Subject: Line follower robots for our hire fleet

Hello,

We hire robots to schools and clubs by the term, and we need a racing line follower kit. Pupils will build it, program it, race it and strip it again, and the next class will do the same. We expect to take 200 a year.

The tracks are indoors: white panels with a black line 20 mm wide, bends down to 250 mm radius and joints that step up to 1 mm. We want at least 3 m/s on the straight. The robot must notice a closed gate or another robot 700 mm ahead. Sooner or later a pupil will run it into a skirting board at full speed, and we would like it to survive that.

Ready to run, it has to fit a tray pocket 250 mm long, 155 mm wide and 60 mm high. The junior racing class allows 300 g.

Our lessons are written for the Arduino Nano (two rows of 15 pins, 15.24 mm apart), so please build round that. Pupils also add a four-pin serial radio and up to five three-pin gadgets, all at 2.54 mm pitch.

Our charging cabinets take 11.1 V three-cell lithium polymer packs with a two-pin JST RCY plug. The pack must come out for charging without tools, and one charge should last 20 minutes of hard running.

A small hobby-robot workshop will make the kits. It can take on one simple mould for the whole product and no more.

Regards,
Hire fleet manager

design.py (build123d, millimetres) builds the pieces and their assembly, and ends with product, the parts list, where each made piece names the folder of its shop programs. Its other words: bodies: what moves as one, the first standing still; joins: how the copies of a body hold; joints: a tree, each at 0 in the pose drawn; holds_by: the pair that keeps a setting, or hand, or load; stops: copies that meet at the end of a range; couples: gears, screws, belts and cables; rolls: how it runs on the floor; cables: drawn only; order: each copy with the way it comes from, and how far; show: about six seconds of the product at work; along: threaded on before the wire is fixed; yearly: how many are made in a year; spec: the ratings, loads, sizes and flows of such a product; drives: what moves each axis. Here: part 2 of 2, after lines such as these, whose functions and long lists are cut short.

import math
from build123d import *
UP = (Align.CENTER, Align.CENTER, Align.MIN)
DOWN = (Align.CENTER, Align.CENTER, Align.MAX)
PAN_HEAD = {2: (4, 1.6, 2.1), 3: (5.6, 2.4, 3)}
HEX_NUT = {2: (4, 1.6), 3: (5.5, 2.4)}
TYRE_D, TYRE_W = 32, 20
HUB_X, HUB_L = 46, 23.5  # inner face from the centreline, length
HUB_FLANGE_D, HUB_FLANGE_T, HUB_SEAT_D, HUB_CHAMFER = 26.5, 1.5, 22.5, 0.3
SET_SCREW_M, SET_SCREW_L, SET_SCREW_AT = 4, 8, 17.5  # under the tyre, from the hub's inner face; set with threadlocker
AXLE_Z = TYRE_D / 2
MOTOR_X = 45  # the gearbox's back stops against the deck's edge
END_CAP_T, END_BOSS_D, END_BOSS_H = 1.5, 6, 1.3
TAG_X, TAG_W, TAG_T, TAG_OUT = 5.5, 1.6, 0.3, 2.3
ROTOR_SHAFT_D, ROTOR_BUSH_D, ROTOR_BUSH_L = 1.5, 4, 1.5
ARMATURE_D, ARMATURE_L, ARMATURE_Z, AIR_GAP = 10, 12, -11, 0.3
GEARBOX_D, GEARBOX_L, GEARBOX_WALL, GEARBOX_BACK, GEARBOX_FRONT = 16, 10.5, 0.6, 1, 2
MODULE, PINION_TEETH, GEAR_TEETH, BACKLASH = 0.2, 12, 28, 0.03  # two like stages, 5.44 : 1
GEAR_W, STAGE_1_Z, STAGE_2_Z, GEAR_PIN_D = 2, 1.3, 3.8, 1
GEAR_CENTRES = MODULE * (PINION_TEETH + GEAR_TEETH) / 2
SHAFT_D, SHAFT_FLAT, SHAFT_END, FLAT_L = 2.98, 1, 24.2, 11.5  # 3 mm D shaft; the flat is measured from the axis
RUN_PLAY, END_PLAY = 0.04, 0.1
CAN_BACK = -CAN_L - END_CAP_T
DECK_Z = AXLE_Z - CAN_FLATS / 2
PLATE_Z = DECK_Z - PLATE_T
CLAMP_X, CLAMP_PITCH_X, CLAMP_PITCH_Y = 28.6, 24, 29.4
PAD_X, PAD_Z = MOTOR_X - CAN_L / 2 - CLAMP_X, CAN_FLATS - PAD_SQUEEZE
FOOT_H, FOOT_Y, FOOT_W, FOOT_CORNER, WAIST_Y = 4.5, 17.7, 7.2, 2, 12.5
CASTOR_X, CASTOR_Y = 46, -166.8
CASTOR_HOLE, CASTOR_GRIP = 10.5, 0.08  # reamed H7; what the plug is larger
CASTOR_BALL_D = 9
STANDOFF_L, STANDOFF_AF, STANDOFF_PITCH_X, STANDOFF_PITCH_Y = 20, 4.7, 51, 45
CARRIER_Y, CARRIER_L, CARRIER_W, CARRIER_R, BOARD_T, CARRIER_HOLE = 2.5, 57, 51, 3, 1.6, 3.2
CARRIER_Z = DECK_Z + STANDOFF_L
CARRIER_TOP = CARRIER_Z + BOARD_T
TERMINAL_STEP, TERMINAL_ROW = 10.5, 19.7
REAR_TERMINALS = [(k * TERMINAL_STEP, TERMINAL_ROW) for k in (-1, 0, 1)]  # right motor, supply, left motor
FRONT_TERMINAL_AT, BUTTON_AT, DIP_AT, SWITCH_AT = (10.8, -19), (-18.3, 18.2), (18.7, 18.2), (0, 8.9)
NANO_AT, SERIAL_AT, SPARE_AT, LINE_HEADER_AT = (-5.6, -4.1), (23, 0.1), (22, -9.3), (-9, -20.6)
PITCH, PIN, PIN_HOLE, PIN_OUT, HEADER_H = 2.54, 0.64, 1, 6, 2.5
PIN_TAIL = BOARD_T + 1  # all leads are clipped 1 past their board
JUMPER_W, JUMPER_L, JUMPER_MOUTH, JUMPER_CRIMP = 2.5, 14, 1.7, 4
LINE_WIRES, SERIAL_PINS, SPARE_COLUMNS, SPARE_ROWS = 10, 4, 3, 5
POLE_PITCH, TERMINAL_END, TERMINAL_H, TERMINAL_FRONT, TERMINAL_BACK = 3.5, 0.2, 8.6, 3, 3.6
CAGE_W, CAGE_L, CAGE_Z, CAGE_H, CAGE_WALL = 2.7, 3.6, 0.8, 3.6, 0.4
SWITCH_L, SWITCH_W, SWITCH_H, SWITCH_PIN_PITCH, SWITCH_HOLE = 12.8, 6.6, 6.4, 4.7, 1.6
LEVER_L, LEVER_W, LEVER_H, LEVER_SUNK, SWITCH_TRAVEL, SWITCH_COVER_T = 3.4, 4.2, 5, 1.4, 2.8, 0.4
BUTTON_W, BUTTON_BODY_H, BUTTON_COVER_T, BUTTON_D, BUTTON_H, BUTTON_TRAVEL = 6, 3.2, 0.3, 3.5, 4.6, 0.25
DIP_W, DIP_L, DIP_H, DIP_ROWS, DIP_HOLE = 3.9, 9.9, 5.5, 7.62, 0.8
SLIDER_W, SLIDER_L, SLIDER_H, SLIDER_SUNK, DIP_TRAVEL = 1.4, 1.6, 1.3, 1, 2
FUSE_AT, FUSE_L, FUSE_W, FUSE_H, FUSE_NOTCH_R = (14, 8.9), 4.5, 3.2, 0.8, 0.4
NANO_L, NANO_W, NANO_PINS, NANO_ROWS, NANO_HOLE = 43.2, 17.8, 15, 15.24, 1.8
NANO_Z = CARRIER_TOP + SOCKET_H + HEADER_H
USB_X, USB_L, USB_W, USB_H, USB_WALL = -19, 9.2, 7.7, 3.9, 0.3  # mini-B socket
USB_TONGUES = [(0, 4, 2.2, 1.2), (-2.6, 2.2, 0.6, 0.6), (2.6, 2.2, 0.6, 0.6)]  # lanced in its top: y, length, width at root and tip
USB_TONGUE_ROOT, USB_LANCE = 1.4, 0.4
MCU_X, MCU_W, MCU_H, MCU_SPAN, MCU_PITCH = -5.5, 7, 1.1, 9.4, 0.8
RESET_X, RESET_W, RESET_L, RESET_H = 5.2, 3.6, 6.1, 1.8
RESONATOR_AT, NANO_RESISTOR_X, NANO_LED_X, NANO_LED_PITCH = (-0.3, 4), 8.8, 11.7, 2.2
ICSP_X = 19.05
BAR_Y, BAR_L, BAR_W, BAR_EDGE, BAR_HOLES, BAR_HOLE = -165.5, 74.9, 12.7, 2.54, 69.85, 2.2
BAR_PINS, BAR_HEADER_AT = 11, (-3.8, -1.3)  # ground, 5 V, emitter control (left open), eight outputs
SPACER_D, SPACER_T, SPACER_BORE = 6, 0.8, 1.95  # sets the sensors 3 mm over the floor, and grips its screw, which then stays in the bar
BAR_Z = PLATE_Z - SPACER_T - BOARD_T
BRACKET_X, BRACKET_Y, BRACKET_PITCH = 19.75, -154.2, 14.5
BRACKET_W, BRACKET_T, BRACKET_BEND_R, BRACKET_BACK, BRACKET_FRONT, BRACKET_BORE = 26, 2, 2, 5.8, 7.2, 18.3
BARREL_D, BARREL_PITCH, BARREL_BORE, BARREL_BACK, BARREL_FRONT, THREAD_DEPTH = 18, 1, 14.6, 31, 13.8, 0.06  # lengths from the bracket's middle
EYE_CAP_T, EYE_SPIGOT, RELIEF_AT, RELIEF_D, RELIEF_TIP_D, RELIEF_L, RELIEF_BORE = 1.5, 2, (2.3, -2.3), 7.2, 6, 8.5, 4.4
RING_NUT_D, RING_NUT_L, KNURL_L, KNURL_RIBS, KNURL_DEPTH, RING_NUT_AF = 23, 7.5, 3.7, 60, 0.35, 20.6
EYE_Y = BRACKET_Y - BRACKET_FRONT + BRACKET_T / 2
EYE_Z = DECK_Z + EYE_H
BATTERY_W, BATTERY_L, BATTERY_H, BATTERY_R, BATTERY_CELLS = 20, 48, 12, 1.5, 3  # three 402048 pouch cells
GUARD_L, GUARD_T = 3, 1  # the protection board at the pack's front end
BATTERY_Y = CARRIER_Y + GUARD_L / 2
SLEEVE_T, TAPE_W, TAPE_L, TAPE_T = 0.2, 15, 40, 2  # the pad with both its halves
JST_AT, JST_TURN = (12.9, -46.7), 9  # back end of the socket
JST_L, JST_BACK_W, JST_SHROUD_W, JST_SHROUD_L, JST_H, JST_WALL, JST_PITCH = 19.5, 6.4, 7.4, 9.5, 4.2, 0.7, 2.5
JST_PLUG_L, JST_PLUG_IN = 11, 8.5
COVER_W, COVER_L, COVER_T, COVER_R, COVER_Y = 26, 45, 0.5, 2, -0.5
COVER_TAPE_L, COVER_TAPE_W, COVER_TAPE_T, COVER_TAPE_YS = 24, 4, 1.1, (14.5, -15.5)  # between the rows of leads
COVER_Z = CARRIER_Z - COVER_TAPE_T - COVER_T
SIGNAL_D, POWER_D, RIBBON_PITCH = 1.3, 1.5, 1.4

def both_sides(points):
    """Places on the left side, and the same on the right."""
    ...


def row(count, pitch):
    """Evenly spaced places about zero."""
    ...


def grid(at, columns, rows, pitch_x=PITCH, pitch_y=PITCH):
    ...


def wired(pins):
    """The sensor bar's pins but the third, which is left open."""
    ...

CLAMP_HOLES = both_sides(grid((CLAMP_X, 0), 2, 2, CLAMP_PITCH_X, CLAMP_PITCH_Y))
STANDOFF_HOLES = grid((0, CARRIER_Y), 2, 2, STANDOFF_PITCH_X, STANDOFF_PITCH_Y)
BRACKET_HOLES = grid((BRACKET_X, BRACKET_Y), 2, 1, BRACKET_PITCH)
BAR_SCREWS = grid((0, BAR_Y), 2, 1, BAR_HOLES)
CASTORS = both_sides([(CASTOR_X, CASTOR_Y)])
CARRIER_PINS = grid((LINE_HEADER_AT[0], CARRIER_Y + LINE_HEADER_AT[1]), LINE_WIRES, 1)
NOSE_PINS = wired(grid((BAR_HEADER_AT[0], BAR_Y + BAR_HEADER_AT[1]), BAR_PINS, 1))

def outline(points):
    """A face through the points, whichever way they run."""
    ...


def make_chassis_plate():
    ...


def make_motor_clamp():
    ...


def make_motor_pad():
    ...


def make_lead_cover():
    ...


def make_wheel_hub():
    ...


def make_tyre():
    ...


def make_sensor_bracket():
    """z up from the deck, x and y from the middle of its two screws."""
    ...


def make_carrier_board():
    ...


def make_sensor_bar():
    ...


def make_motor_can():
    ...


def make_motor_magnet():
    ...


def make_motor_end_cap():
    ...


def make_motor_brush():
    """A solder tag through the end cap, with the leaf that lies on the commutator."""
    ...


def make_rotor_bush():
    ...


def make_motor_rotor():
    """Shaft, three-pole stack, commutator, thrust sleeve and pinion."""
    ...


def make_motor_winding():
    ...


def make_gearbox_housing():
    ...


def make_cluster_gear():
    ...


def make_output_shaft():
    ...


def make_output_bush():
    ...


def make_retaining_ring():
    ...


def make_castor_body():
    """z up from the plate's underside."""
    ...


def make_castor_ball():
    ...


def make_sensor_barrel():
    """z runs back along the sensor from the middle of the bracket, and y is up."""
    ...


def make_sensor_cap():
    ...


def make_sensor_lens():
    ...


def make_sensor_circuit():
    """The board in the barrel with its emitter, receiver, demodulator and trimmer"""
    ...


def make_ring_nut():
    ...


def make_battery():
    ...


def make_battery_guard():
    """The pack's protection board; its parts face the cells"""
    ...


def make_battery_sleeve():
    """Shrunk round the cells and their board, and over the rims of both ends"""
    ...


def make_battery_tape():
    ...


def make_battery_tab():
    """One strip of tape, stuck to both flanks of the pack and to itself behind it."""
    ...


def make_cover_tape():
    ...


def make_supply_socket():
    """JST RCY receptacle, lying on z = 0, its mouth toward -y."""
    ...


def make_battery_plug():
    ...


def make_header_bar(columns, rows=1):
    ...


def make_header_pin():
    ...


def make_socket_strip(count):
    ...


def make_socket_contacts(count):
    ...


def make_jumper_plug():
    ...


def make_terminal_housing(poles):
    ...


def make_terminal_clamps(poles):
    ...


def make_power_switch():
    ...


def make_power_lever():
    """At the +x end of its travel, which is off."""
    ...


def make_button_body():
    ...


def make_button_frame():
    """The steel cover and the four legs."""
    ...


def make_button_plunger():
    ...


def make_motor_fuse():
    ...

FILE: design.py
def make_dip_switch():
    with BuildPart() as body:
        Box(DIP_W, DIP_L, DIP_H, align=UP)
        with Locations((0, 0, DIP_H - SLIDER_SUNK)):
            Box(SLIDER_W + 0.1, SLIDER_L + DIP_TRAVEL, SLIDER_SUNK, align=UP, mode=Mode.SUBTRACT)
            Box(SLIDER_W + 0.1, SLIDER_L + 3 * DIP_TRAVEL + END_PLAY, SLIDER_SUNK - SWITCH_COVER_T, align=UP, mode=Mode.SUBTRACT)
        with GridLocations(1, DIP_ROWS, 1, 2):
            Box(0.6, 0.3, PIN_TAIL, align=DOWN)
    return body.part


def make_dip_slider():
    with BuildPart() as slider:
        with Locations((0, DIP_TRAVEL / 2, DIP_H - SLIDER_SUNK)):
            Box(SLIDER_W, SLIDER_L, SLIDER_SUNK + SLIDER_H, align=UP)
            Box(SLIDER_W, SLIDER_L + 2 * DIP_TRAVEL, SLIDER_SUNK - SWITCH_COVER_T, align=UP)
        chamfer(slider.edges().filter_by(Axis.X).group_by(Axis.Z)[-1], 0.2)
    return slider.part


# ---------------------------------------------------------------- bought: controller

NANO_PIN_PLACES = grid((0, 0), NANO_PINS, 2, PITCH, NANO_ROWS)
ICSP_PLACES = grid((ICSP_X, 0), 2, 3)


def make_nano_board():
    with BuildPart() as board:
        with BuildSketch():
            Rectangle(NANO_L, NANO_W)
            with GridLocations((NANO_PINS + 1) * PITCH, NANO_ROWS, 2, 2):
                Circle(NANO_HOLE / 2, mode=Mode.SUBTRACT)
            with Locations(*NANO_PIN_PLACES):
                Circle(PIN_HOLE / 2, mode=Mode.SUBTRACT)
        extrude(amount=BOARD_T)
    return board.part


def make_nano_chips():
    """Processor, resistors and header bars; the USB bridge and the regulator are underneath."""
    with BuildPart() as chips:
        with Locations((0, 0, BOARD_T)):
            with Locations((MCU_X, 0)):
                Box(MCU_W, MCU_W, MCU_H, rotation=(0, 0, 45), align=UP)
            with Locations(*grid((NANO_RESISTOR_X, 0), 1, 4, pitch_y=NANO_LED_PITCH)):
                Box(1, 0.8, 0.5, align=UP)
            with Locations((ICSP_X, 0)):
                add(make_header_bar(2, 3))
        with Locations(*[(0, y, -HEADER_H) for y in row(2, NANO_ROWS)]):
            add(make_header_bar(NANO_PINS))
        with Locations((-7, 0)):
            Box(10, 4, 1.6, align=DOWN)
        with Locations((12, 0)):
            Box(3.5, 6.5, 1.6, align=DOWN)
    return chips.part


def make_nano_metal():
    """USB shell, pins with their solder, the processor's leads, resonator and the reset switch's frame."""
    with BuildPart() as metal:
        with Locations((USB_X, 0, BOARD_T)):
            Box(USB_L, USB_W, USB_H, align=UP)
        fillet(metal.edges().filter_by(Axis.X), 0.5)
        with Locations((USB_X - 2, 0, BOARD_T + USB_H / 2)):
            Box(USB_L, USB_W - 2 * USB_WALL - 0.2, USB_H - 2 * USB_WALL - 0.2, mode=Mode.SUBTRACT)
        with BuildSketch(Plane.XY.offset(BOARD_T + USB_H)):
            for y, length, root, tip in USB_TONGUES:
                with Locations((USB_X - USB_L / 2 + USB_TONGUE_ROOT, y)):
                    for grow, mode in ((USB_LANCE, Mode.ADD), (0, Mode.SUBTRACT)):
                        add(outline([(0, -root / 2 - grow), (length + grow, -tip / 2 - grow), (length + grow, tip / 2 + grow), (0, root / 2 + grow)]), mode=mode)
        extrude(amount=-2 * USB_WALL, mode=Mode.SUBTRACT)
        with Locations((0, 0, BOARD_T)):
            with Locations(*grid((USB_X + 1.4, 0), 2, 2, 5.4, USB_W + 1.2)):
                Box(2, 1.6, 0.6, align=UP)
            with Locations(*grid((USB_X + USB_L / 2 + 0.7, 0), 1, 5, pitch_y=0.8)):
                Box(1.6, 0.45, 0.3, align=UP)
            with Locations((MCU_X, 0)), PolarLocations((MCU_W + MCU_SPAN) / 4, 4, start_angle=45), GridLocations(1, MCU_PITCH, 1, 8):
                Box((MCU_SPAN - MCU_W) / 2, 0.45, 0.5, align=UP)
            with Locations(RESONATOR_AT):
                Box(3.2, 1.3, 0.9, rotation=(0, 0, -45), align=UP)
            with Locations((RESET_X, 0)):
                Box(RESET_W, RESET_L, RESET_H, align=UP)
                Box(1, RESET_L + 3, 0.3, align=UP)
            with Locations(*grid((NANO_RESISTOR_X, 0), 2, 4, 1.5, NANO_LED_PITCH)):
                Box(0.5, 0.9, 0.5, align=UP)
            with Locations(*NANO_PIN_PLACES):
                Cone(0.9, 0.5, 0.7, align=UP)
            with Locations(*ICSP_PLACES):
                Box(PIN, PIN, HEADER_H + PIN_OUT, align=UP)
        with Locations(*[(x, y, -HEADER_H - PIN_OUT) for x, y in NANO_PIN_PLACES]):
            Box(PIN, PIN, PIN_OUT + HEADER_H + PIN_TAIL, align=UP)
    return metal.part


def make_nano_lamps():
    """The four LEDs and the reset button."""
    with BuildPart() as lamps:
        with Locations((0, 0, BOARD_T)):
            with Locations(*grid((NANO_LED_X, 0), 1, 4, pitch_y=NANO_LED_PITCH)):
                Box(2, 1.1, 0.7, align=UP)
            with Locations((RESET_X, 0, RESET_H)):
                Box(1.4, 2.8, 0.7, align=UP)
    return lamps.part


# ---------------------------------------------------------------- bought: fasteners


def make_pan_screw(size, length):
    head, high, recess = PAN_HEAD[size]
    with BuildPart() as screw:
        with BuildSketch(Plane.XZ):
            with BuildLine():
                Polyline((0.28 * head, high), (0, high), (0, -length), (0.38 * size, -length), (size / 2, 0.12 * size - length), (size / 2, 0), (head / 2, 0), (head / 2, 0.45 * high))
                RadiusArc((head / 2, 0.45 * high), (0.28 * head, high), -0.9 * high)
            make_face()
        revolve(axis=Axis.Z)
        for plane in (Plane.XZ, Plane.YZ):  # cross recess
            with BuildSketch(plane):
                add(outline([(-recess / 2, high), (-recess / 6, 0.3 * high), (recess / 6, 0.3 * high), (recess / 2, high)]))
            extrude(amount=recess / 9, both=True, mode=Mode.SUBTRACT)
    return screw.part


def make_hexagon(size, flats, length):
    """A nut or a standoff, tapped through."""
    with BuildPart() as hexagon:
        Cylinder(0.58 * flats, length, align=UP)
        chamfer(hexagon.edges().filter_by(GeomType.CIRCLE), 0.07 * flats)
        with BuildSketch():
            RegularPolygon(flats / 2, 6, major_radius=False)
        extrude(amount=length, mode=Mode.INTERSECT)
        Hole(size / 2)
    return hexagon.part


def make_set_screw():
    with BuildPart() as screw:
        Cylinder(SET_SCREW_M / 2, SET_SCREW_L, align=DOWN)
        chamfer(screw.edges().sort_by(Axis.Z)[0], 0.75)
        with BuildSketch():
            RegularPolygon(1, 6, major_radius=False)
        extrude(amount=-2.3, mode=Mode.SUBTRACT)
    return screw.part


def make_bar_spacer():
    with BuildPart() as spacer:
        Cylinder(SPACER_D / 2, SPACER_T, align=UP)
        Hole(SPACER_BORE / 2)
    return spacer.part


# ---------------------------------------------------------------- places

SIDES = [Rot(0, 0, 0), Rot(0, 0, 180)]  # left, right
MOTORS = [side * Plane((MOTOR_X, 0, AXLE_Z), x_dir=(0, 1, 0), z_dir=(1, 0, 0)).location for side in SIDES]
HUBS = [motor * Pos(0, 0, HUB_X - MOTOR_X) for motor in MOTORS]
EYE = Plane((BRACKET_X, EYE_Y, EYE_Z), x_dir=(-1, 0, 0), z_dir=(0, 1, 0)).location
JST = Pos(*JST_AT, DECK_Z) * Rot(0, 0, JST_TURN)
FROM_BELOW = Rot(180, 0, 0)


def on_carrier(at, turn=0):
    return Pos(at[0], CARRIER_Y + at[1], CARRIER_TOP) * Rot(0, 0, turn)


if __name__ == "__main__":
    can, magnet, end_cap, brush, rotor_bush = make_motor_can(), make_motor_magnet(), make_motor_end_cap(), make_motor_brush(), make_rotor_bush()
    rotor, winding, gearbox, cluster = make_motor_rotor(), make_motor_winding(), make_gearbox_housing(), make_cluster_gear()
    shaft, out_bush, ring = make_output_shaft(), make_output_bush(), make_retaining_ring()
    clamp, pad, hub, tyre, set_screw = make_motor_clamp(), make_motor_pad(), make_wheel_hub(), make_tyre(), make_set_screw()
    castor, ball, ring_nut, spacer, jumper = make_castor_body(), make_castor_ball(), make_ring_nut(), make_bar_spacer(), make_jumper_plug()
    m3x10, m3x8, m3x6, m2x8 = make_pan_screw(3, 10), make_pan_screw(3, 8), make_pan_screw(3, 6), make_pan_screw(2, 8)
    m3_nut, m2_nut, standoff = make_hexagon(3, *HEX_NUT[3]), make_hexagon(2, *HEX_NUT[2]), make_hexagon(3, STANDOFF_AF, STANDOFF_L)
    terminal, terminal_clamps = make_terminal_housing(2), make_terminal_clamps(2)
    strip, contacts, pin = make_socket_strip(NANO_PINS), make_socket_contacts(NANO_PINS), make_header_pin()
    cover_tape, fuse = make_cover_tape(), make_motor_fuse()
    strips = [on_carrier(at) for at in grid(NANO_AT, 1, 2, pitch_y=NANO_ROWS)]
    pack = Pos(0, BATTERY_Y, DECK_Z + TAPE_T + SLEEVE_T)
    nano = Pos(NANO_AT[0], CARRIER_Y + NANO_AT[1], NANO_Z)
    bar_header = Pos(BAR_HEADER_AT[0], BAR_Y + BAR_HEADER_AT[1], BAR_Z + BOARD_T)
    assembly = Compound(children=[
        Pos(0, 0, PLATE_Z) * make_chassis_plate(),  # Chassis plate-1
        *[side * Pos(CLAMP_X, 0, DECK_Z) * clamp for side in SIDES],  # Motor clamp
        *[side * Pos(CLAMP_X + PAD_X, 0, DECK_Z + PAD_Z) * pad for side in SIDES],  # Motor pad
        *[place * can for place in MOTORS],  # Motor can
        *[place * side * magnet for place in MOTORS for side in SIDES],  # Motor magnet
        *[place * end_cap for place in MOTORS],  # Motor end cap
        *[place * side * brush for place in MOTORS for side in SIDES],  # Motor brush
        *[place * Pos(0, 0, z) * rotor_bush for place in MOTORS for z in (0, CAN_BACK - END_BOSS_H + ROTOR_BUSH_L)],  # Rotor bush
        *[place * rotor for place in MOTORS],  # Motor rotor
        *[place * winding for place in MOTORS],  # Motor winding
        *[place * gearbox for place in MOTORS],  # Gearbox housing
        *[place * Pos(0, GEAR_CENTRES, 0) * cluster for place in MOTORS],  # Cluster gear
        *[place * shaft for place in MOTORS],  # Output shaft
        *[place * out_bush for place in MOTORS],  # Output bush
        *[place * ring for place in MOTORS],  # Retaining ring
        *[place * hub for place in HUBS],  # Wheel hub
        *[place * Pos(0, SHAFT_FLAT + SET_SCREW_L, SET_SCREW_AT) * Rot(-90, 0, 0) * set_screw for place in HUBS],  # Set screw
        *[place * Pos(0, 0, HUB_L - HUB_FLANGE_T - TYRE_W) * tyre for place in HUBS],  # Tyre
        *[Pos(x, y, PLATE_Z) * FROM_BELOW * m3x10 for x, y in CLAMP_HOLES],  # Clamp screw
        *[Pos(x, y, DECK_Z + FOOT_H) * m3_nut for x, y in CLAMP_HOLES],  # Nut M3
        *[Pos(x, y, PLATE_Z) * castor for x, y in CASTORS],  # Castor body
        *[Pos(x, y, CASTOR_BALL_D / 2) * ball for x, y in CASTORS],  # Castor ball
        Pos(0, BAR_Y, BAR_Z) * make_sensor_bar(),  # Sensor bar-1
        bar_header * make_header_bar(BAR_PINS),  # Bar header-1
        *[Pos(x, y, PLATE_Z - SPACER_T) * spacer for x, y in BAR_SCREWS],  # Bar spacer
        *[Pos(x, y, BAR_Z) * FROM_BELOW * m2x8 for x, y in BAR_SCREWS],  # Bar screw
        *[Pos(x, y, DECK_Z) * m2_nut for x, y in BAR_SCREWS],  # Nut M2
        Pos(BRACKET_X, BRACKET_Y, DECK_Z) * make_sensor_bracket(),  # Sensor bracket-1
        *[Pos(x, y, PLATE_Z) * FROM_BELOW * m3x8 for x, y in STANDOFF_HOLES + BRACKET_HOLES],  # Plate screw
        *[Pos(x, y, DECK_Z + BRACKET_T) * m3_nut for x, y in BRACKET_HOLES],  # Nut M3
        EYE * make_sensor_barrel(),  # Obstacle sensor barrel-1
        EYE * make_sensor_cap(),  # Obstacle sensor cap-1
        EYE * make_sensor_lens(),  # Obstacle sensor lens-1
        EYE * make_sensor_circuit(),  # Obstacle sensor circuit-1
        *[EYE * Rot(turn, 0, 0) * Pos(0, 0, BRACKET_T / 2) * ring_nut for turn in (0, 180)],  # Ring nut
        *[Pos(x, y, DECK_Z) * standoff for x, y in STANDOFF_HOLES],  # Standoff
        Pos(0, BATTERY_Y, DECK_Z) * make_battery_tape(),  # Battery tape-1
        pack * make_battery(),  # Battery-1
        pack * make_battery_guard(),  # Battery protection board-1
        pack * make_battery_sleeve(),  # Battery sleeve-1
        pack * make_battery_tab(),  # Battery pull tab-1
        JST * make_supply_socket(),  # Supply socket-1
        JST * make_battery_plug(),  # Battery plug-1
        Pos(0, CARRIER_Y, CARRIER_Z) * make_carrier_board(),  # Carrier board-1
        *[Pos(0, CARRIER_Y + y, CARRIER_Z) * cover_tape for y in COVER_TAPE_YS],  # Cover tape
        Pos(0, CARRIER_Y + COVER_Y, COVER_Z) * make_lead_cover(),  # Lead cover-1
        *[Pos(x, y, CARRIER_TOP) * m3x6 for x, y in STANDOFF_HOLES],  # Carrier screw
        *[on_carrier(at, 180) * terminal for at in REAR_TERMINALS],  # Rear terminal
        *[on_carrier(at, 180) * terminal_clamps for at in REAR_TERMINALS],  # Rear terminal clamps
        on_carrier(FRONT_TERMINAL_AT) * make_terminal_housing(3),  # Front terminal-1
        on_carrier(FRONT_TERMINAL_AT) * make_terminal_clamps(3),  # Front terminal clamps-1
        on_carrier(SWITCH_AT) * make_power_switch(),  # Power switch-1
        on_carrier(SWITCH_AT) * make_power_lever(),  # Power switch lever-1
        on_carrier(BUTTON_AT) * make_button_body(),  # Start button body-1
        on_carrier(BUTTON_AT) * make_button_frame(),  # Start button frame-1
        on_carrier(BUTTON_AT) * make_button_plunger(),  # Start button-1
        on_carrier(DIP_AT) * make_dip_switch(),  # DIP switch-1
        on_carrier(DIP_AT) * make_dip_slider(),  # DIP slider-1
        *[on_carrier(at) * fuse for at in both_sides([FUSE_AT])],  # Motor fuse
        on_carrier(LINE_HEADER_AT) * make_header_bar(LINE_WIRES),  # Line header-1
        on_carrier(SPARE_AT) * make_header_bar(SPARE_COLUMNS, SPARE_ROWS),  # Spare header-1
        *[on_carrier(at) * pin for at in grid(LINE_HEADER_AT, LINE_WIRES, 1) + grid(SPARE_AT, SPARE_COLUMNS, SPARE_ROWS)],  # Header pin
        *[bar_header * Pos(x, 0) * pin for x in row(BAR_PINS, PITCH)],  # Header pin
        on_carrier(SERIAL_AT) * make_socket_strip(SERIAL_PINS),  # Serial socket-1
        on_carrier(SERIAL_AT) * make_socket_contacts(SERIAL_PINS),  # Serial socket contacts-1
        *[place * strip for place in strips],  # Socket strip
        *[place * contacts for place in strips],  # Socket strip contacts
        nano * make_nano_board(),  # Controller board-1
        nano * make_nano_chips(),  # Controller chips-1
        nano * make_nano_metal(),  # Controller pins and USB socket-1
        nano * make_nano_lamps(),  # Controller LEDs-1
        *[Pos(x, y, CARRIER_TOP + HEADER_H) * jumper for x, y in CARRIER_PINS],  # Jumper plug
        *[Pos(x, y, BAR_Z + BOARD_T + HEADER_H) * jumper for x, y in NOSE_PINS],  # Jumper plug
    ])


# ---------------------------------------------------------------- wiring
# Rails
#   VBAT  battery, 11.1 V (12.6 full), 300 mAh; its own board has a 5 A fuse and cuts off when a cell is flat or hot. It is drawn out to be charged
#         -> JST RCY plug -> middle rear terminal -> slide switch (3 A, cuts the drives) -> polarity transistor; 2.8 A with both motors stalled
#   +5V   step-down converter on the carrier, behind a diode that keeps USB power from the motors, 0.2 A drawn
#         -> controller, driver logic, sensor bar, obstacle sensor, serial socket, spare headers
# Loads and inputs
#   Left motor, 12 V, 1.3 A at stall:   TB6612 channel A (1.2 A, 3.2 A peak; D5, D6) -> resettable fuse (holds 0.5 A, opens at 1 A) -> left rear terminal -> red and black lead, 24 AWG
#   Right motor, 12 V, 1.3 A at stall:  TB6612 channel B (1.2 A, 3.2 A peak; D9, D10) -> resettable fuse (holds 0.5 A, opens at 1 A) -> right rear terminal -> red and black lead, 24 AWG
#   Sensor bar, 5 V, 0.1 A:             ten-wire ribbon: black ground, white 5 V, grey to brown A0 to A7
#   Obstacle sensor, 5 V, 25 mA:        blue ground, brown 5 V, black signal -> front terminal, with a 470 ohm pull-up -> 220 ohm -> D13
#   Spare headers, each with ground, 5 V and a signal: D2, D3, D4, D8 and D11
#   Start button D12, DIP switch D7: on the carrier. There are no brakes, encoders or fans.

AHEAD, BACK, RISE, FALL = (0, -1, 0), (0, 1, 0), (0, 0, 1), (0, 0, -1)
RIBBON_COLOURS = ["black", "#f0f0f0", "#8c8c90", "#7b3f98", "#1f55c8", "#10a08c", "#f5d018", "#f58220", "#e8302a", "#6e4032"]
RIBBON_Z = DECK_Z + 2.6  # the battery's lead passes under it
WIRE_Z = CARRIER_TOP + CAGE_Z + CAGE_H / 2
LOOP_R = 4.8


def wire(diameter, colour, *points):
    return {"d": diameter, "finish": f"{colour} plastic", "through": [["chassis", list(at), list(way)] for at, way in points]}


def ribbon_wire(k):
    """From its plug on the carrier down to the spine, along it, and up to its plug in the nose; along the spine the ten wires are one ribbon"""
    (x0, y0), (x1, y1), lane = CARRIER_PINS[k], NOSE_PINS[k], row(LINE_WIRES, RIBBON_PITCH)[k]
    top0, top1 = CARRIER_TOP + HEADER_H + JUMPER_L - 1, BAR_Z + BOARD_T + HEADER_H + JUMPER_L - 1
    drop, rise = lane - 5, lane - 0.6
    out, lead = Vector(drop - x0, -17).normalized(), Vector(x1 - rise, -max(abs(x1 - rise) * 2.2, 12) if x1 < rise else -4.4).normalized()
    return wire(SIGNAL_D, RIBBON_COLOURS[k],
                ((x0, y0, top0 - 2), RISE), ((x0, y0, top0), RISE),
                (Vector(x0, y0, top0 + LOOP_R) + out * LOOP_R, out),
                (((x0 + 3 * drop) / 4, -30, 37), (out.X / 3, -0.3, -1)),
                ((drop, -36, 19), (0, -0.45, -1)),
                ((drop, -48, RIBBON_Z), AHEAD),
                ((lane - 3.2, -84, RIBBON_Z), (0.04, -1, 0)),
                ((lane - 1.2, -130, RIBBON_Z), (0.03, -1, 0)),
                ((rise + min(x1 - rise, 0) / 6, -150, 19.5), (min(x1 - rise, 0) / 30, -1, 0.75)),
                (Vector(x1, y1, top1 + LOOP_R) - lead * LOOP_R, lead),
                ((x1, y1, top1), FALL), ((x1, y1, top1 - 2), FALL))


def rear_loop(x, to_x):
    """Out of a rear terminal, and round the carrier's edge to its underside."""
    y = CARRIER_Y + TERMINAL_ROW
    return [((x, y, WIRE_Z), BACK), ((x, y + TERMINAL_FRONT, WIRE_Z), BACK),
            (((x + to_x) / 2, y + TERMINAL_FRONT + LOOP_R, WIRE_Z - LOOP_R), ((to_x - x) / (2 * LOOP_R), 0, -1)), ((to_x, y + TERMINAL_FRONT - 1, WIRE_Z - 2 * LOOP_R), AHEAD)]


def motor_wire(side, pole, colour):
    """pole is 1 for the terminal's outer pole, which feeds the motor's rear tag, and -1 for the inner one."""
    lane, tag = side * (BATTERY_W / 2 + 1.5), side * (MOTOR_X + CAN_BACK - TAG_OUT)
    return wire(SIGNAL_D, colour, *rear_loop(side * (TERMINAL_STEP + pole * POLE_PITCH / 2), lane + side * 0.8 * (1 + pole)),
                ((lane, pole * TAG_X + 4.4, AXLE_Z + 1.2), (0, -1, -0.5)), ((tag, pole * TAG_X, AXLE_Z), (side, 0, 0)))


def jst_point(pole, y):
    return (JST * Pos(pole * JST_PITCH / 2, y, JST_H / 2)).position


JST_WAY = jst_point(0, -1) - jst_point(0, 0)


def supply_wire(pole, colour):
    """Round the carrier's edge and close under it to the left, which leaves the battery's way out open."""
    x, y, lane = -pole * POLE_PITCH / 2, CARRIER_Y + TERMINAL_ROW, 15.5 + 0.9 * pole
    return wire(POWER_D, colour, ((x, y, WIRE_Z), BACK), ((x, y + TERMINAL_FRONT, WIRE_Z), BACK), ((x + 3.6, 30.3, 31.2), (1, 0, -0.8)),
                ((x + 9.5, 27 - 0.6 * pole, 28.2), (1, -0.2, -0.15)), ((15.7 - pole, 22.8 - 0.7 * pole, 27.1), (0.5, -1, -0.3 + 0.2 * pole)),
                ((lane, 8, 24.5 + 2 * pole), (0, -1, -0.1)), ((lane - 1.5, -16, 22), (-0.1, -1, -0.4)),
                ((lane - 3.2, -34, 13), (0, -1, -0.2)), (jst_point(pole, 1), JST_WAY), (jst_point(pole, 1 - JUMPER_CRIMP), JST_WAY))


def battery_wire(pole, colour):
    """The pack's own lead"""
    lane, low, mouth = -2 - 0.9 * pole, DECK_Z + POWER_D / 2 + 0.1, JST_PLUG_IN - JST_L - JST_PLUG_L
    return wire(POWER_D, colour, ((lane, BATTERY_Y - BATTERY_L / 2 - GUARD_L, 15), AHEAD), ((lane, -38, low), AHEAD), ((lane, -68, low), AHEAD),
                ((8, -77 - pole, low), (1, 0, 0)), (jst_point(pole, mouth - 0.5), -JST_WAY), (jst_point(pole, mouth + JUMPER_CRIMP - 1), -JST_WAY))


def obstacle_wire(k, colour):
    x, y = FRONT_TERMINAL_AT[0] + k * POLE_PITCH, CARRIER_Y + FRONT_TERMINAL_AT[1]
    lane = 5.6 + k * 1.6
    end = (EYE * Pos(RELIEF_AT[0] - k * 1.35, RELIEF_AT[1], BARREL_BACK + EYE_CAP_T + RELIEF_L)).position
    return wire(SIGNAL_D, colour, ((x, y, WIRE_Z), AHEAD), ((x, y - TERMINAL_FRONT - 1, WIRE_Z), AHEAD),
                (((x + lane) / 2, -27.5, 26), ((lane - x) / 12, -0.25, -1)), ((lane, -40, RIBBON_Z), AHEAD), ((lane + 1.6, -105, RIBBON_Z), AHEAD),
                ((lane + 2.8, -113 + k * 0.6, 17.5), (0.3, -0.35, 1)), ((12.8 + k * 1.1, -113.8 + k * 0.8, 24.5), (1, -0.15, 0.7)),
                (end, AHEAD), (end - Vector(0, RELIEF_L + EYE_CAP_T + EYE_SPIGOT, 0), AHEAD))


# ---------------------------------------------------------------- product

GEARMOTOR = "gearmotor 16 mm with spur gearbox 5.44:1, 12 V DC, 2500 rpm, 1.3 A stall"
CASTOR = f"plastic ball castor, {CASTOR_BALL_D} mm ball, push-in plug for a hole of {CASTOR_HOLE}"
OBSTACLE = "infrared obstacle sensor E18-D80NK, M18, 5 V 25 mA, 3 to 80 cm, NPN"
CONTROLLER = "Arduino Nano v3 controller module, 5 V 20 mA"
TERMINAL_2, TERMINAL_3 = (f"terminal block, {poles} poles, pcb 3.5 mm, 10 A" for poles in (2, 3))

SLIDE_SWITCH, TACT_SWITCH, DIP_SWITCH = "slide switch SPDT 12.8 x 6.6, 3 A", "tactile switch 6 x 6, surface mount", "DIP switch, 1 way"
PIN_STRIP = "break-away pin strip, 2.54 mm pitch, 3 A"
BATTERY = "lithium polymer battery pack 3S, 11.1 V, 300 mAh, 30C, with protection and balancing circuit, 5 A fuse and thermistor"
STAGE = -GEAR_TEETH / PINION_TEETH


def bought(name, material, finish, grams, **more):
    return {"bought": name, "material": material, "finish": finish, "grams": grams, **more}


def socket(name, pins):
    return {name: bought(f"socket strip 1x{pins}, 2.54 mm pitch, 7.1 mm high, 3 A", "PBT", "black plastic", 0.045 * pins),
            f"{name} contacts": bought(f"socket strip 1x{pins}, 2.54 mm pitch, 7.1 mm high, 3 A", "phosphor bronze", "tin", 0.025 * pins)}


def thread(male, size, pitch, start, end):
    return [{"male": male, "d": size, "pitch": pitch, "from": [0, 0, start], "to": [0, 0, end]}]


def copies(name, first, last=None):
    return [f"{name}-{k}" for k in range(first, (last or first) + 1)]


def put(names, way, travel):
    return {"put": names, "from": list(way), "travel": travel}


def bolted(screw, nut):
    return [put([screw], FALL, 12), put([nut], RISE, 10)]


def gearmotor(n):
    once = ["Motor can", "Motor end cap", "Motor rotor", "Motor winding", "Gearbox housing", "Cluster gear", "Output shaft", "Output bush", "Retaining ring"]
    return [f"{name}-{n}" for name in once] + [copy for name in ("Motor magnet", "Motor brush", "Rotor bush") for copy in copies(name, 2 * n - 1, 2 * n)]


WHEELS = [("left", 1, 1), ("right", 2, -1)]  # name, copy, side
HEADER_PINS = copies("Header pin", 1, LINE_WIRES + SPARE_COLUMNS * SPARE_ROWS + BAR_PINS)
HEADERS = {"Line header": HEADER_PINS[:LINE_WIRES], "Spare header": HEADER_PINS[LINE_WIRES:-BAR_PINS], "Bar header": HEADER_PINS[-BAR_PINS:]}
SOLDERED = [  # each unit on the carrier but the headers; the first copy has the pins
    *[[f"Rear terminal clamps-{n}", f"Rear terminal-{n}"] for n in (1, 2, 3)], ["Front terminal clamps-1", "Front terminal-1"],
    ["Power switch-1", "Power switch lever-1"], ["Start button frame-1", "Start button body-1", "Start button-1"], ["DIP switch-1", "DIP slider-1"],
    *[[f"Motor fuse-{n}"] for n in (1, 2)],
    ["Serial socket contacts-1", "Serial socket-1"], *[[f"Socket strip contacts-{n}", f"Socket strip-{n}"] for n in (1, 2)],
]
CARRIER_PLUGS, NOSE_PLUGS = copies("Jumper plug", 1, LINE_WIRES), copies("Jumper plug", LINE_WIRES + 1, 2 * LINE_WIRES)

product = {
    "name": "Line follower robot",
    "yearly": 200,
    "pieces": {
        "Chassis plate": {"folder": "chassis_plate", "material": "PC", "finish": "#ee1c1c plastic"},
        "Motor clamp": {"folder": "motor_clamp", "material": "PETG", "finish": "black plastic"},
        "Motor pad": {"folder": "motor_pad", "material": "foam", "finish": "black rubber"},  # firm closed-cell silicone foam with an adhesive back
        "Lead cover": {"folder": "lead_cover", "material": "PET", "finish": "clear"},
        "Wheel hub": {"folder": "wheel_hub", "material": "aluminium 6061-T6", "finish": "aluminium",
                      "threads": [{"male": False, "d": SET_SCREW_M, "pitch": 0.7, "from": [0, HUB_SEAT_D / 2, SET_SCREW_AT], "to": [0, 0, SET_SCREW_AT]}]},
        "Tyre": {"folder": "tyre", "material": "silicone", "finish": "#ff3a30 rubber"},
        "Sensor bracket": {"folder": "sensor_bracket", "material": "acrylic", "finish": "clear"},
        "Carrier board": {"folder": "carrier_board", "material": "FR4", "finish": "#d8321e plastic"},
        "Sensor bar": {"folder": "sensor_bar", "material": "FR4", "finish": "#c01e22 plastic"},
        "Motor can": bought(GEARMOTOR, "steel", "zinc steel", 5.5),
        "Motor magnet": bought(GEARMOTOR, "ferrite", "dark grey paint", 1.3),
        "Motor end cap": bought(GEARMOTOR, "PA6", "#b8b0a8 plastic", 0.4),
        "Motor brush": bought(GEARMOTOR, "phosphor bronze", "brass", 0.05),
        "Rotor bush": bought(GEARMOTOR, "sintered bronze", "bronze", 0.1),
        "Motor rotor": bought(GEARMOTOR, "steel", "steel", 4.6),
        "Motor winding": bought(GEARMOTOR, "copper", "copper", 1.5),
        "Gearbox housing": bought(GEARMOTOR, "steel", "zinc steel", 6),
        "Cluster gear": bought(GEARMOTOR, "brass", "brass", 0.4),
        "Output shaft": bought(GEARMOTOR, "steel", "steel", 1.3),
        "Output bush": bought(GEARMOTOR, "sintered bronze", "bronze", 0.5),
        "Retaining ring": bought(GEARMOTOR, "spring steel", "blackened steel", 0.04),
        "Set screw": {"bought": f"ISO4026 M{SET_SCREW_M}x{SET_SCREW_L}", "finish": "blackened steel"},
        "Clamp screw": {"bought": "ISO7045 M3x10", "finish": "zinc steel"},
        "Plate screw": {"bought": "ISO7045 M3x8", "finish": "zinc steel"},
        "Carrier screw": {"bought": "ISO7045 M3x6", "finish": "zinc steel"},
        "Bar screw": {"bought": "ISO7045 M2x8", "finish": "zinc steel"},
        "Nut M3": {"bought": "ISO4032 M3", "finish": "zinc steel"},
        "Nut M2": {"bought": "ISO4032 M2", "finish": "zinc steel"},
        "Bar spacer": bought("nylon retaining washer for M2, 6 x 0.8", "PA6", "black plastic", 0.02),
        "Standoff": bought("hexagon standoff M3 x 20, female-female, 4.7 across flats, brass", "brass", "brass", 2.2,
                           threads=thread(False, 3, 0.5, 0, STANDOFF_L / 2) + thread(False, 3, 0.5, STANDOFF_L, STANDOFF_L / 2)),
        "Castor body": bought(CASTOR, "PP", "#f2dcdc plastic", 0.6),
        "Castor ball": bought(CASTOR, "PP", "#efe6dc plastic", 0.35),
        "Obstacle sensor barrel": bought(OBSTACLE, "ABS", "#fbb018 plastic", 4, threads=thread(True, BARREL_D, BARREL_PITCH, BARREL_BACK, -BARREL_FRONT)),
        "Obstacle sensor cap": bought(OBSTACLE, "ABS", "black plastic", 0.9),
        "Obstacle sensor lens": bought(OBSTACLE, "PC", "#8a4480 plastic", 0.8),
        "Obstacle sensor circuit": bought(OBSTACLE, "FR4", "green plastic", 3),
        "Ring nut": bought("plastic ring nut M18 x 1, knurled", "ABS", "black plastic", 1.1, threads=thread(False, BARREL_D, BARREL_PITCH, 0, RING_NUT_L)),
        "Battery": bought(BATTERY, "foil pouch, lithium polymer", "silver foil", 25),
        "Battery protection board": bought(BATTERY, "FR4", "green plastic", 1),
        "Battery sleeve": bought(BATTERY, "PVC", "clear", 0.8),
        "Battery tape": bought("self-adhesive low-profile hook-and-loop pad 40 x 15, 2 thick when closed", "PA6", "black fabric", 0.6),
        "Battery pull tab": bought("self-adhesive polyester tape, 8 wide", "PET", "clear", 0.08),
        "Cover tape": bought("double-sided acrylic foam tape, 4 wide, 1.1 thick", "foam", "grey rubber", 0.08),
        "Supply socket": bought("JST RCY receptacle, 2 poles, 3 A", "PA6", "#ff3c28 plastic", 0.5),
        "Battery plug": bought("JST RCY plug, 2 poles, 3 A", "PA6", "#ff3c28 plastic", 0.3),
        "Rear terminal": bought(TERMINAL_2, "PA6", "#3c9c88 plastic", 0.3),
        "Rear terminal clamps": bought(TERMINAL_2, "brass", "zinc steel", 0.6),
        "Front terminal": bought(TERMINAL_3, "PA6", "#3c9c88 plastic", 0.45),
        "Front terminal clamps": bought(TERMINAL_3, "brass", "zinc steel", 0.9),
        "Power switch": bought(SLIDE_SWITCH, "steel", "zinc steel", 1.4),
        "Power switch lever": bought(SLIDE_SWITCH, "acetal (POM)", "black plastic", 0.15),
        "Start button body": bought(TACT_SWITCH, "PA6", "black plastic", 0.15),
        "Start button frame": bought(TACT_SWITCH, "steel", "steel", 0.08),
        "Start button": bought(TACT_SWITCH, "acetal (POM)", "#303030 plastic", 0.03),
        "DIP switch": bought(DIP_SWITCH, "PBT", "#f03434 plastic", 0.3),
        "DIP slider": bought(DIP_SWITCH, "acetal (POM)", "white plastic", 0.01),
        "Motor fuse": bought("resettable fuse, surface mount 1812, holds 0.5 A, opens at 1 A, 15 V", "FR4", "green plastic", 0.04),
        **{name: bought(PIN_STRIP, "PBT", "black plastic", 0.02 * len(pins)) for name, pins in HEADERS.items()},
        "Header pin": bought(PIN_STRIP, "brass", "tin", 0.04),
        **socket("Socket strip", NANO_PINS), **socket("Serial socket", SERIAL_PINS),
        "Controller board": bought(CONTROLLER, "FR4", "#1c62a0 plastic", 2.4),
        "Controller chips": bought(CONTROLLER, "epoxy", "black plastic", 1.3),
        "Controller pins and USB socket": bought(CONTROLLER, "brass", "tin", 2.6),
        "Controller LEDs": bought(CONTROLLER, "epoxy", "white plastic", 0.02),
        "Jumper plug": bought("jumper wire socket, 1 pole, 2.54 mm, crimp contact in its housing", "PBT", "black plastic", 0.12),
    },
    "bodies": {
        "chassis": ["Chassis plate-1"],
        **{f"{name} wheel": [f"{piece}-{n}" for piece in ("Output shaft", "Retaining ring", "Wheel hub", "Set screw", "Tyre")] for name, n, _ in WHEELS},
        **{f"{name} cluster": [f"Cluster gear-{n}"] for name, n, _ in WHEELS},
        **{f"{name} rotor": [f"Motor rotor-{n}", f"Motor winding-{n}"] for name, n, _ in WHEELS},
        **{f"{name} ball": [f"Castor ball-{n}"] for name, n, _ in WHEELS},
        "power lever": ["Power switch lever-1"],
        "start button": ["Start button-1"],
        "mode slider": ["DIP slider-1"],
    },
    "joins": [
        *[[f"Castor body-{n}", "Chassis plate-1", "press"] for n in (1, 2)],
        *[[f"Motor pad-{n}", f"Motor clamp-{n}", "glue"] for n in (1, 2)],
        *[[f"Bar spacer-{n}", f"Bar screw-{n}", "press"] for n in (1, 2)],
        *[[f"Cover tape-{n}", piece, "glue"] for n in (1, 2) for piece in ("Carrier board-1", "Lead cover-1")],
        ["Battery pull tab-1", "Battery sleeve-1", "glue"],
        *[[f"Tyre-{n}", f"Wheel hub-{n}", "press"] for n in (1, 2)],  # stretched over a flange on to the seat
        ["Battery tape-1", "Chassis plate-1", "glue"], ["Battery sleeve-1", "Battery tape-1", "glue"],  # the pad is two halves that peel apart
        ["Supply socket-1", "Chassis plate-1", "rests"],  # it lies on the spine, held by its leads
        *[[unit[0], "Carrier board-1", "solder"] for unit in SOLDERED],
        *[[pin, "Sensor bar-1" if name == "Bar header" else "Carrier board-1", "solder"] for name, pins in HEADERS.items() for pin in pins],
        *[[pin, f"{name}-1", "press"] for name, pins in HEADERS.items() for pin in pins], ["Serial socket-1", "Serial socket contacts-1", "press"],
        *[[f"Socket strip-{n}", f"Socket strip contacts-{n}", "press"] for n in (1, 2)],
        # Plugs are held by their spring contacts and come off by hand
        ["Battery plug-1", "Supply socket-1", "press"],
        *[["Controller pins and USB socket-1", f"Socket strip contacts-{n}", "press"] for n in (1, 2)],
        *[[plug, pin, "press"] for plug, pin in zip(CARRIER_PLUGS + NOSE_PLUGS, HEADERS["Line header"] + wired(HEADERS["Bar header"]))],
    ],
    "joints": [
        *[{"name": f"{name} {part}", "type": "hinge", "on": "chassis", "moves": f"{name} {part}", "at": [side * x, 0, z], "axis": [1, 0, 0]}
          for name, _, side in WHEELS
          for part, x, z in (("wheel", MOTOR_X + GEARBOX_L, AXLE_Z), ("cluster", MOTOR_X + STAGE_2_Z, AXLE_Z + GEAR_CENTRES), ("rotor", MOTOR_X + ARMATURE_Z, AXLE_Z))],
        *[{"name": f"{name} castor", "type": "hinge", "on": "chassis", "moves": f"{name} ball", "at": [side * CASTOR_X, CASTOR_Y, CASTOR_BALL_D / 2], "axis": [1, 0, 0]}
          for name, _, side in WHEELS],
        {"name": "power", "type": "slide", "on": "chassis", "moves": "power lever", "at": list((on_carrier(SWITCH_AT) * Pos(0, 0, SWITCH_H)).position),
         "axis": [-1, 0, 0], "range": [0, SWITCH_TRAVEL], "holds_by": ["Power switch lever-1", "Power switch-1"]},
        {"name": "start", "type": "slide", "on": "chassis", "moves": "start button", "at": list((on_carrier(BUTTON_AT) * Pos(0, 0, BUTTON_H)).position),
         "axis": [0, 0, -1], "range": [0, BUTTON_TRAVEL]},  # the switch's own dome pushes it back
        {"name": "mode", "type": "slide", "on": "chassis", "moves": "mode slider", "at": list((on_carrier(DIP_AT) * Pos(0, 0, DIP_H)).position),
         "axis": [0, -1, 0], "range": [0, DIP_TRAVEL], "holds_by": ["DIP slider-1", "DIP switch-1"]},
    ],
    "stops": [
        *[{"joint": "power", "at": at, "between": ["Power switch lever-1", "Power switch-1"]} for at in (0, SWITCH_TRAVEL)],
        {"joint": "start", "at": BUTTON_TRAVEL, "between": ["Start button-1", "Start button body-1"]},
        *[{"joint": "mode", "at": at, "between": ["DIP slider-1", "DIP switch-1"]} for at in (0, DIP_TRAVEL)],
    ],
    "couples": [
        *[{"follows": f"{name} cluster", "drive": f"{name} wheel", "ratio": STAGE, "between": [f"Cluster gear-{n}", f"Output shaft-{n}"]} for name, n, _ in WHEELS],
        *[{"follows": f"{name} rotor", "drive": f"{name} cluster", "ratio": STAGE, "between": [f"Motor rotor-{n}", f"Cluster gear-{n}"]} for name, n, _ in WHEELS],
    ],
    "drives": [{"joint": f"{name} wheel", "by": [f"Motor can-{n}", f"Motor rotor-{n}"], "rated": 0.008, "peak": 0.035, "speed": 15000, "brake": False} for name, n, _ in WHEELS],
    "rolls": {"along": list(AHEAD), "wheels": [*[[f"{name} wheel", f"Tyre-{n}"] for name, n, _ in WHEELS], *[[f"{name} castor", f"Castor ball-{n}"] for name, n, _ in WHEELS]]},
    "cables": [
        *[ribbon_wire(k) for k in range(LINE_WIRES)],
        motor_wire(1, -1, "red"), motor_wire(1, 1, "black"), motor_wire(-1, 1, "red"), motor_wire(-1, -1, "black"),
        supply_wire(1, "red"), supply_wire(-1, "black"), battery_wire(1, "red"), battery_wire(-1, "black"),
        obstacle_wire(-1, "#1f55c8"), obstacle_wire(0, "#6e4032"), obstacle_wire(1, "black"),
    ],
    "order": [
        {"put": ["Chassis plate-1"]},
        *[put([f"Castor body-{n}", f"Castor ball-{n}"], FALL, 12) for n in (1, 2)],
        # Each screw that comes from below is held by the driver until its nut or standoff is on: 0.15 N m, and a drop of threadlocker that is safe on polycarbonate and acrylic
        *[step for n in (1, 2) for step in (
            {"group": f"clamp {n}", "steps": [{"put": [f"Motor clamp-{n}"]}, put([f"Motor pad-{n}"], FALL, 15)]},
            put(gearmotor(n), RISE, 20), put([f"@clamp {n}"], RISE, 20),
            *[step for k in (0, 3, 1, 2) for step in bolted(f"Clamp screw-{4 * n - k}", f"Nut M3-{4 * n - k}")])],  # crosswise
        # The hub is pushed home on the shaft's ring; the tyre is drawn over the flange on a fitting cone
        *[step for _, n, side in WHEELS for step in (put([f"Wheel hub-{n}"], (side, 0, 0), 28), put([f"Set screw-{n}"], RISE, 15), put([f"Tyre-{n}"], (side, 0, 0), 26))],
        {"group": "line sensor", "steps": [{"put": ["Sensor bar-1"]}, put(["Bar header-1", *HEADERS["Bar header"]], RISE, 8),
                                           *[step for n in (1, 2) for step in bolted(f"Bar screw-{n}", f"Bar spacer-{n}")]]},
        put(["@line sensor"], FALL, 15),
        put(copies("Nut M2", 1, 2), RISE, 8),
        put(NOSE_PLUGS[0::2], RISE, 12), put(NOSE_PLUGS[1::2], RISE, 12),
        put(["Sensor bracket-1"], RISE, 15),
        *[step for n in (1, 2) for step in bolted(f"Plate screw-{4 + n}", f"Nut M3-{8 + n}")],
        {"group": "obstacle sensor", "steps": [{"put": [f"Obstacle sensor {part}-1" for part in ("barrel", "cap", "lens", "circuit")]}, put(["Ring nut-1"], AHEAD, 28)]},
        put(["@obstacle sensor"], BACK, 22),
        put(["Ring nut-2"], AHEAD, 20),
        *[step for n in (1, 2, 3, 4) for step in bolted(f"Plate screw-{n}", f"Standoff-{n}")],
        put(["Battery tape-1"], RISE, 20),
        {"group": "carrier", "steps": [{"put": ["Carrier board-1"]}, *[put(unit, RISE, 15) for unit in SOLDERED],
                                       *[put([f"{name}-1", *HEADERS[name]], RISE, 15) for name in ("Line header", "Spare header")],
                                       put(copies("Cover tape", 1, 2), FALL, 8), put(["Lead cover-1"], FALL, 8)]},
        put(["@carrier"], RISE, 20),
        put(copies("Carrier screw", 1, 4), RISE, 15),
        put([f"Controller {part}-1" for part in ("board", "chips", "pins and USB socket", "LEDs")], RISE, 15),
        put(CARRIER_PLUGS[0::2], RISE, 15), put(CARRIER_PLUGS[1::2], RISE, 15),
        {"group": "battery", "steps": [{"put": ["Battery-1", "Battery protection board-1", "Battery sleeve-1"]}, put(["Battery pull tab-1"], BACK, 20)]},
        {"put": ["@battery"], "path": [[0, 0, TAPE_T], [0, 60, 0]]},  # from behind, with the carrier in place
        put(["Supply socket-1"], RISE, 10),
        put(["Battery plug-1"], JST_WAY, 12),
    ],
    "show": [
        {"move": {"power": SWITCH_TRAVEL, "mode": DIP_TRAVEL}, "seconds": 0.6},
        {"move": {"start": BUTTON_TRAVEL}, "seconds": 0.2},
        {"move": {"start": 0}, "light": True, "seconds": 0.2},
        {"move": {"roll": 300}, "seconds": 3},
        {"move": {"roll": 0}, "seconds": 2},
    ],
    "spec": {"grams": 260, "size": [139, 221, None], "volts": 11.1},
}
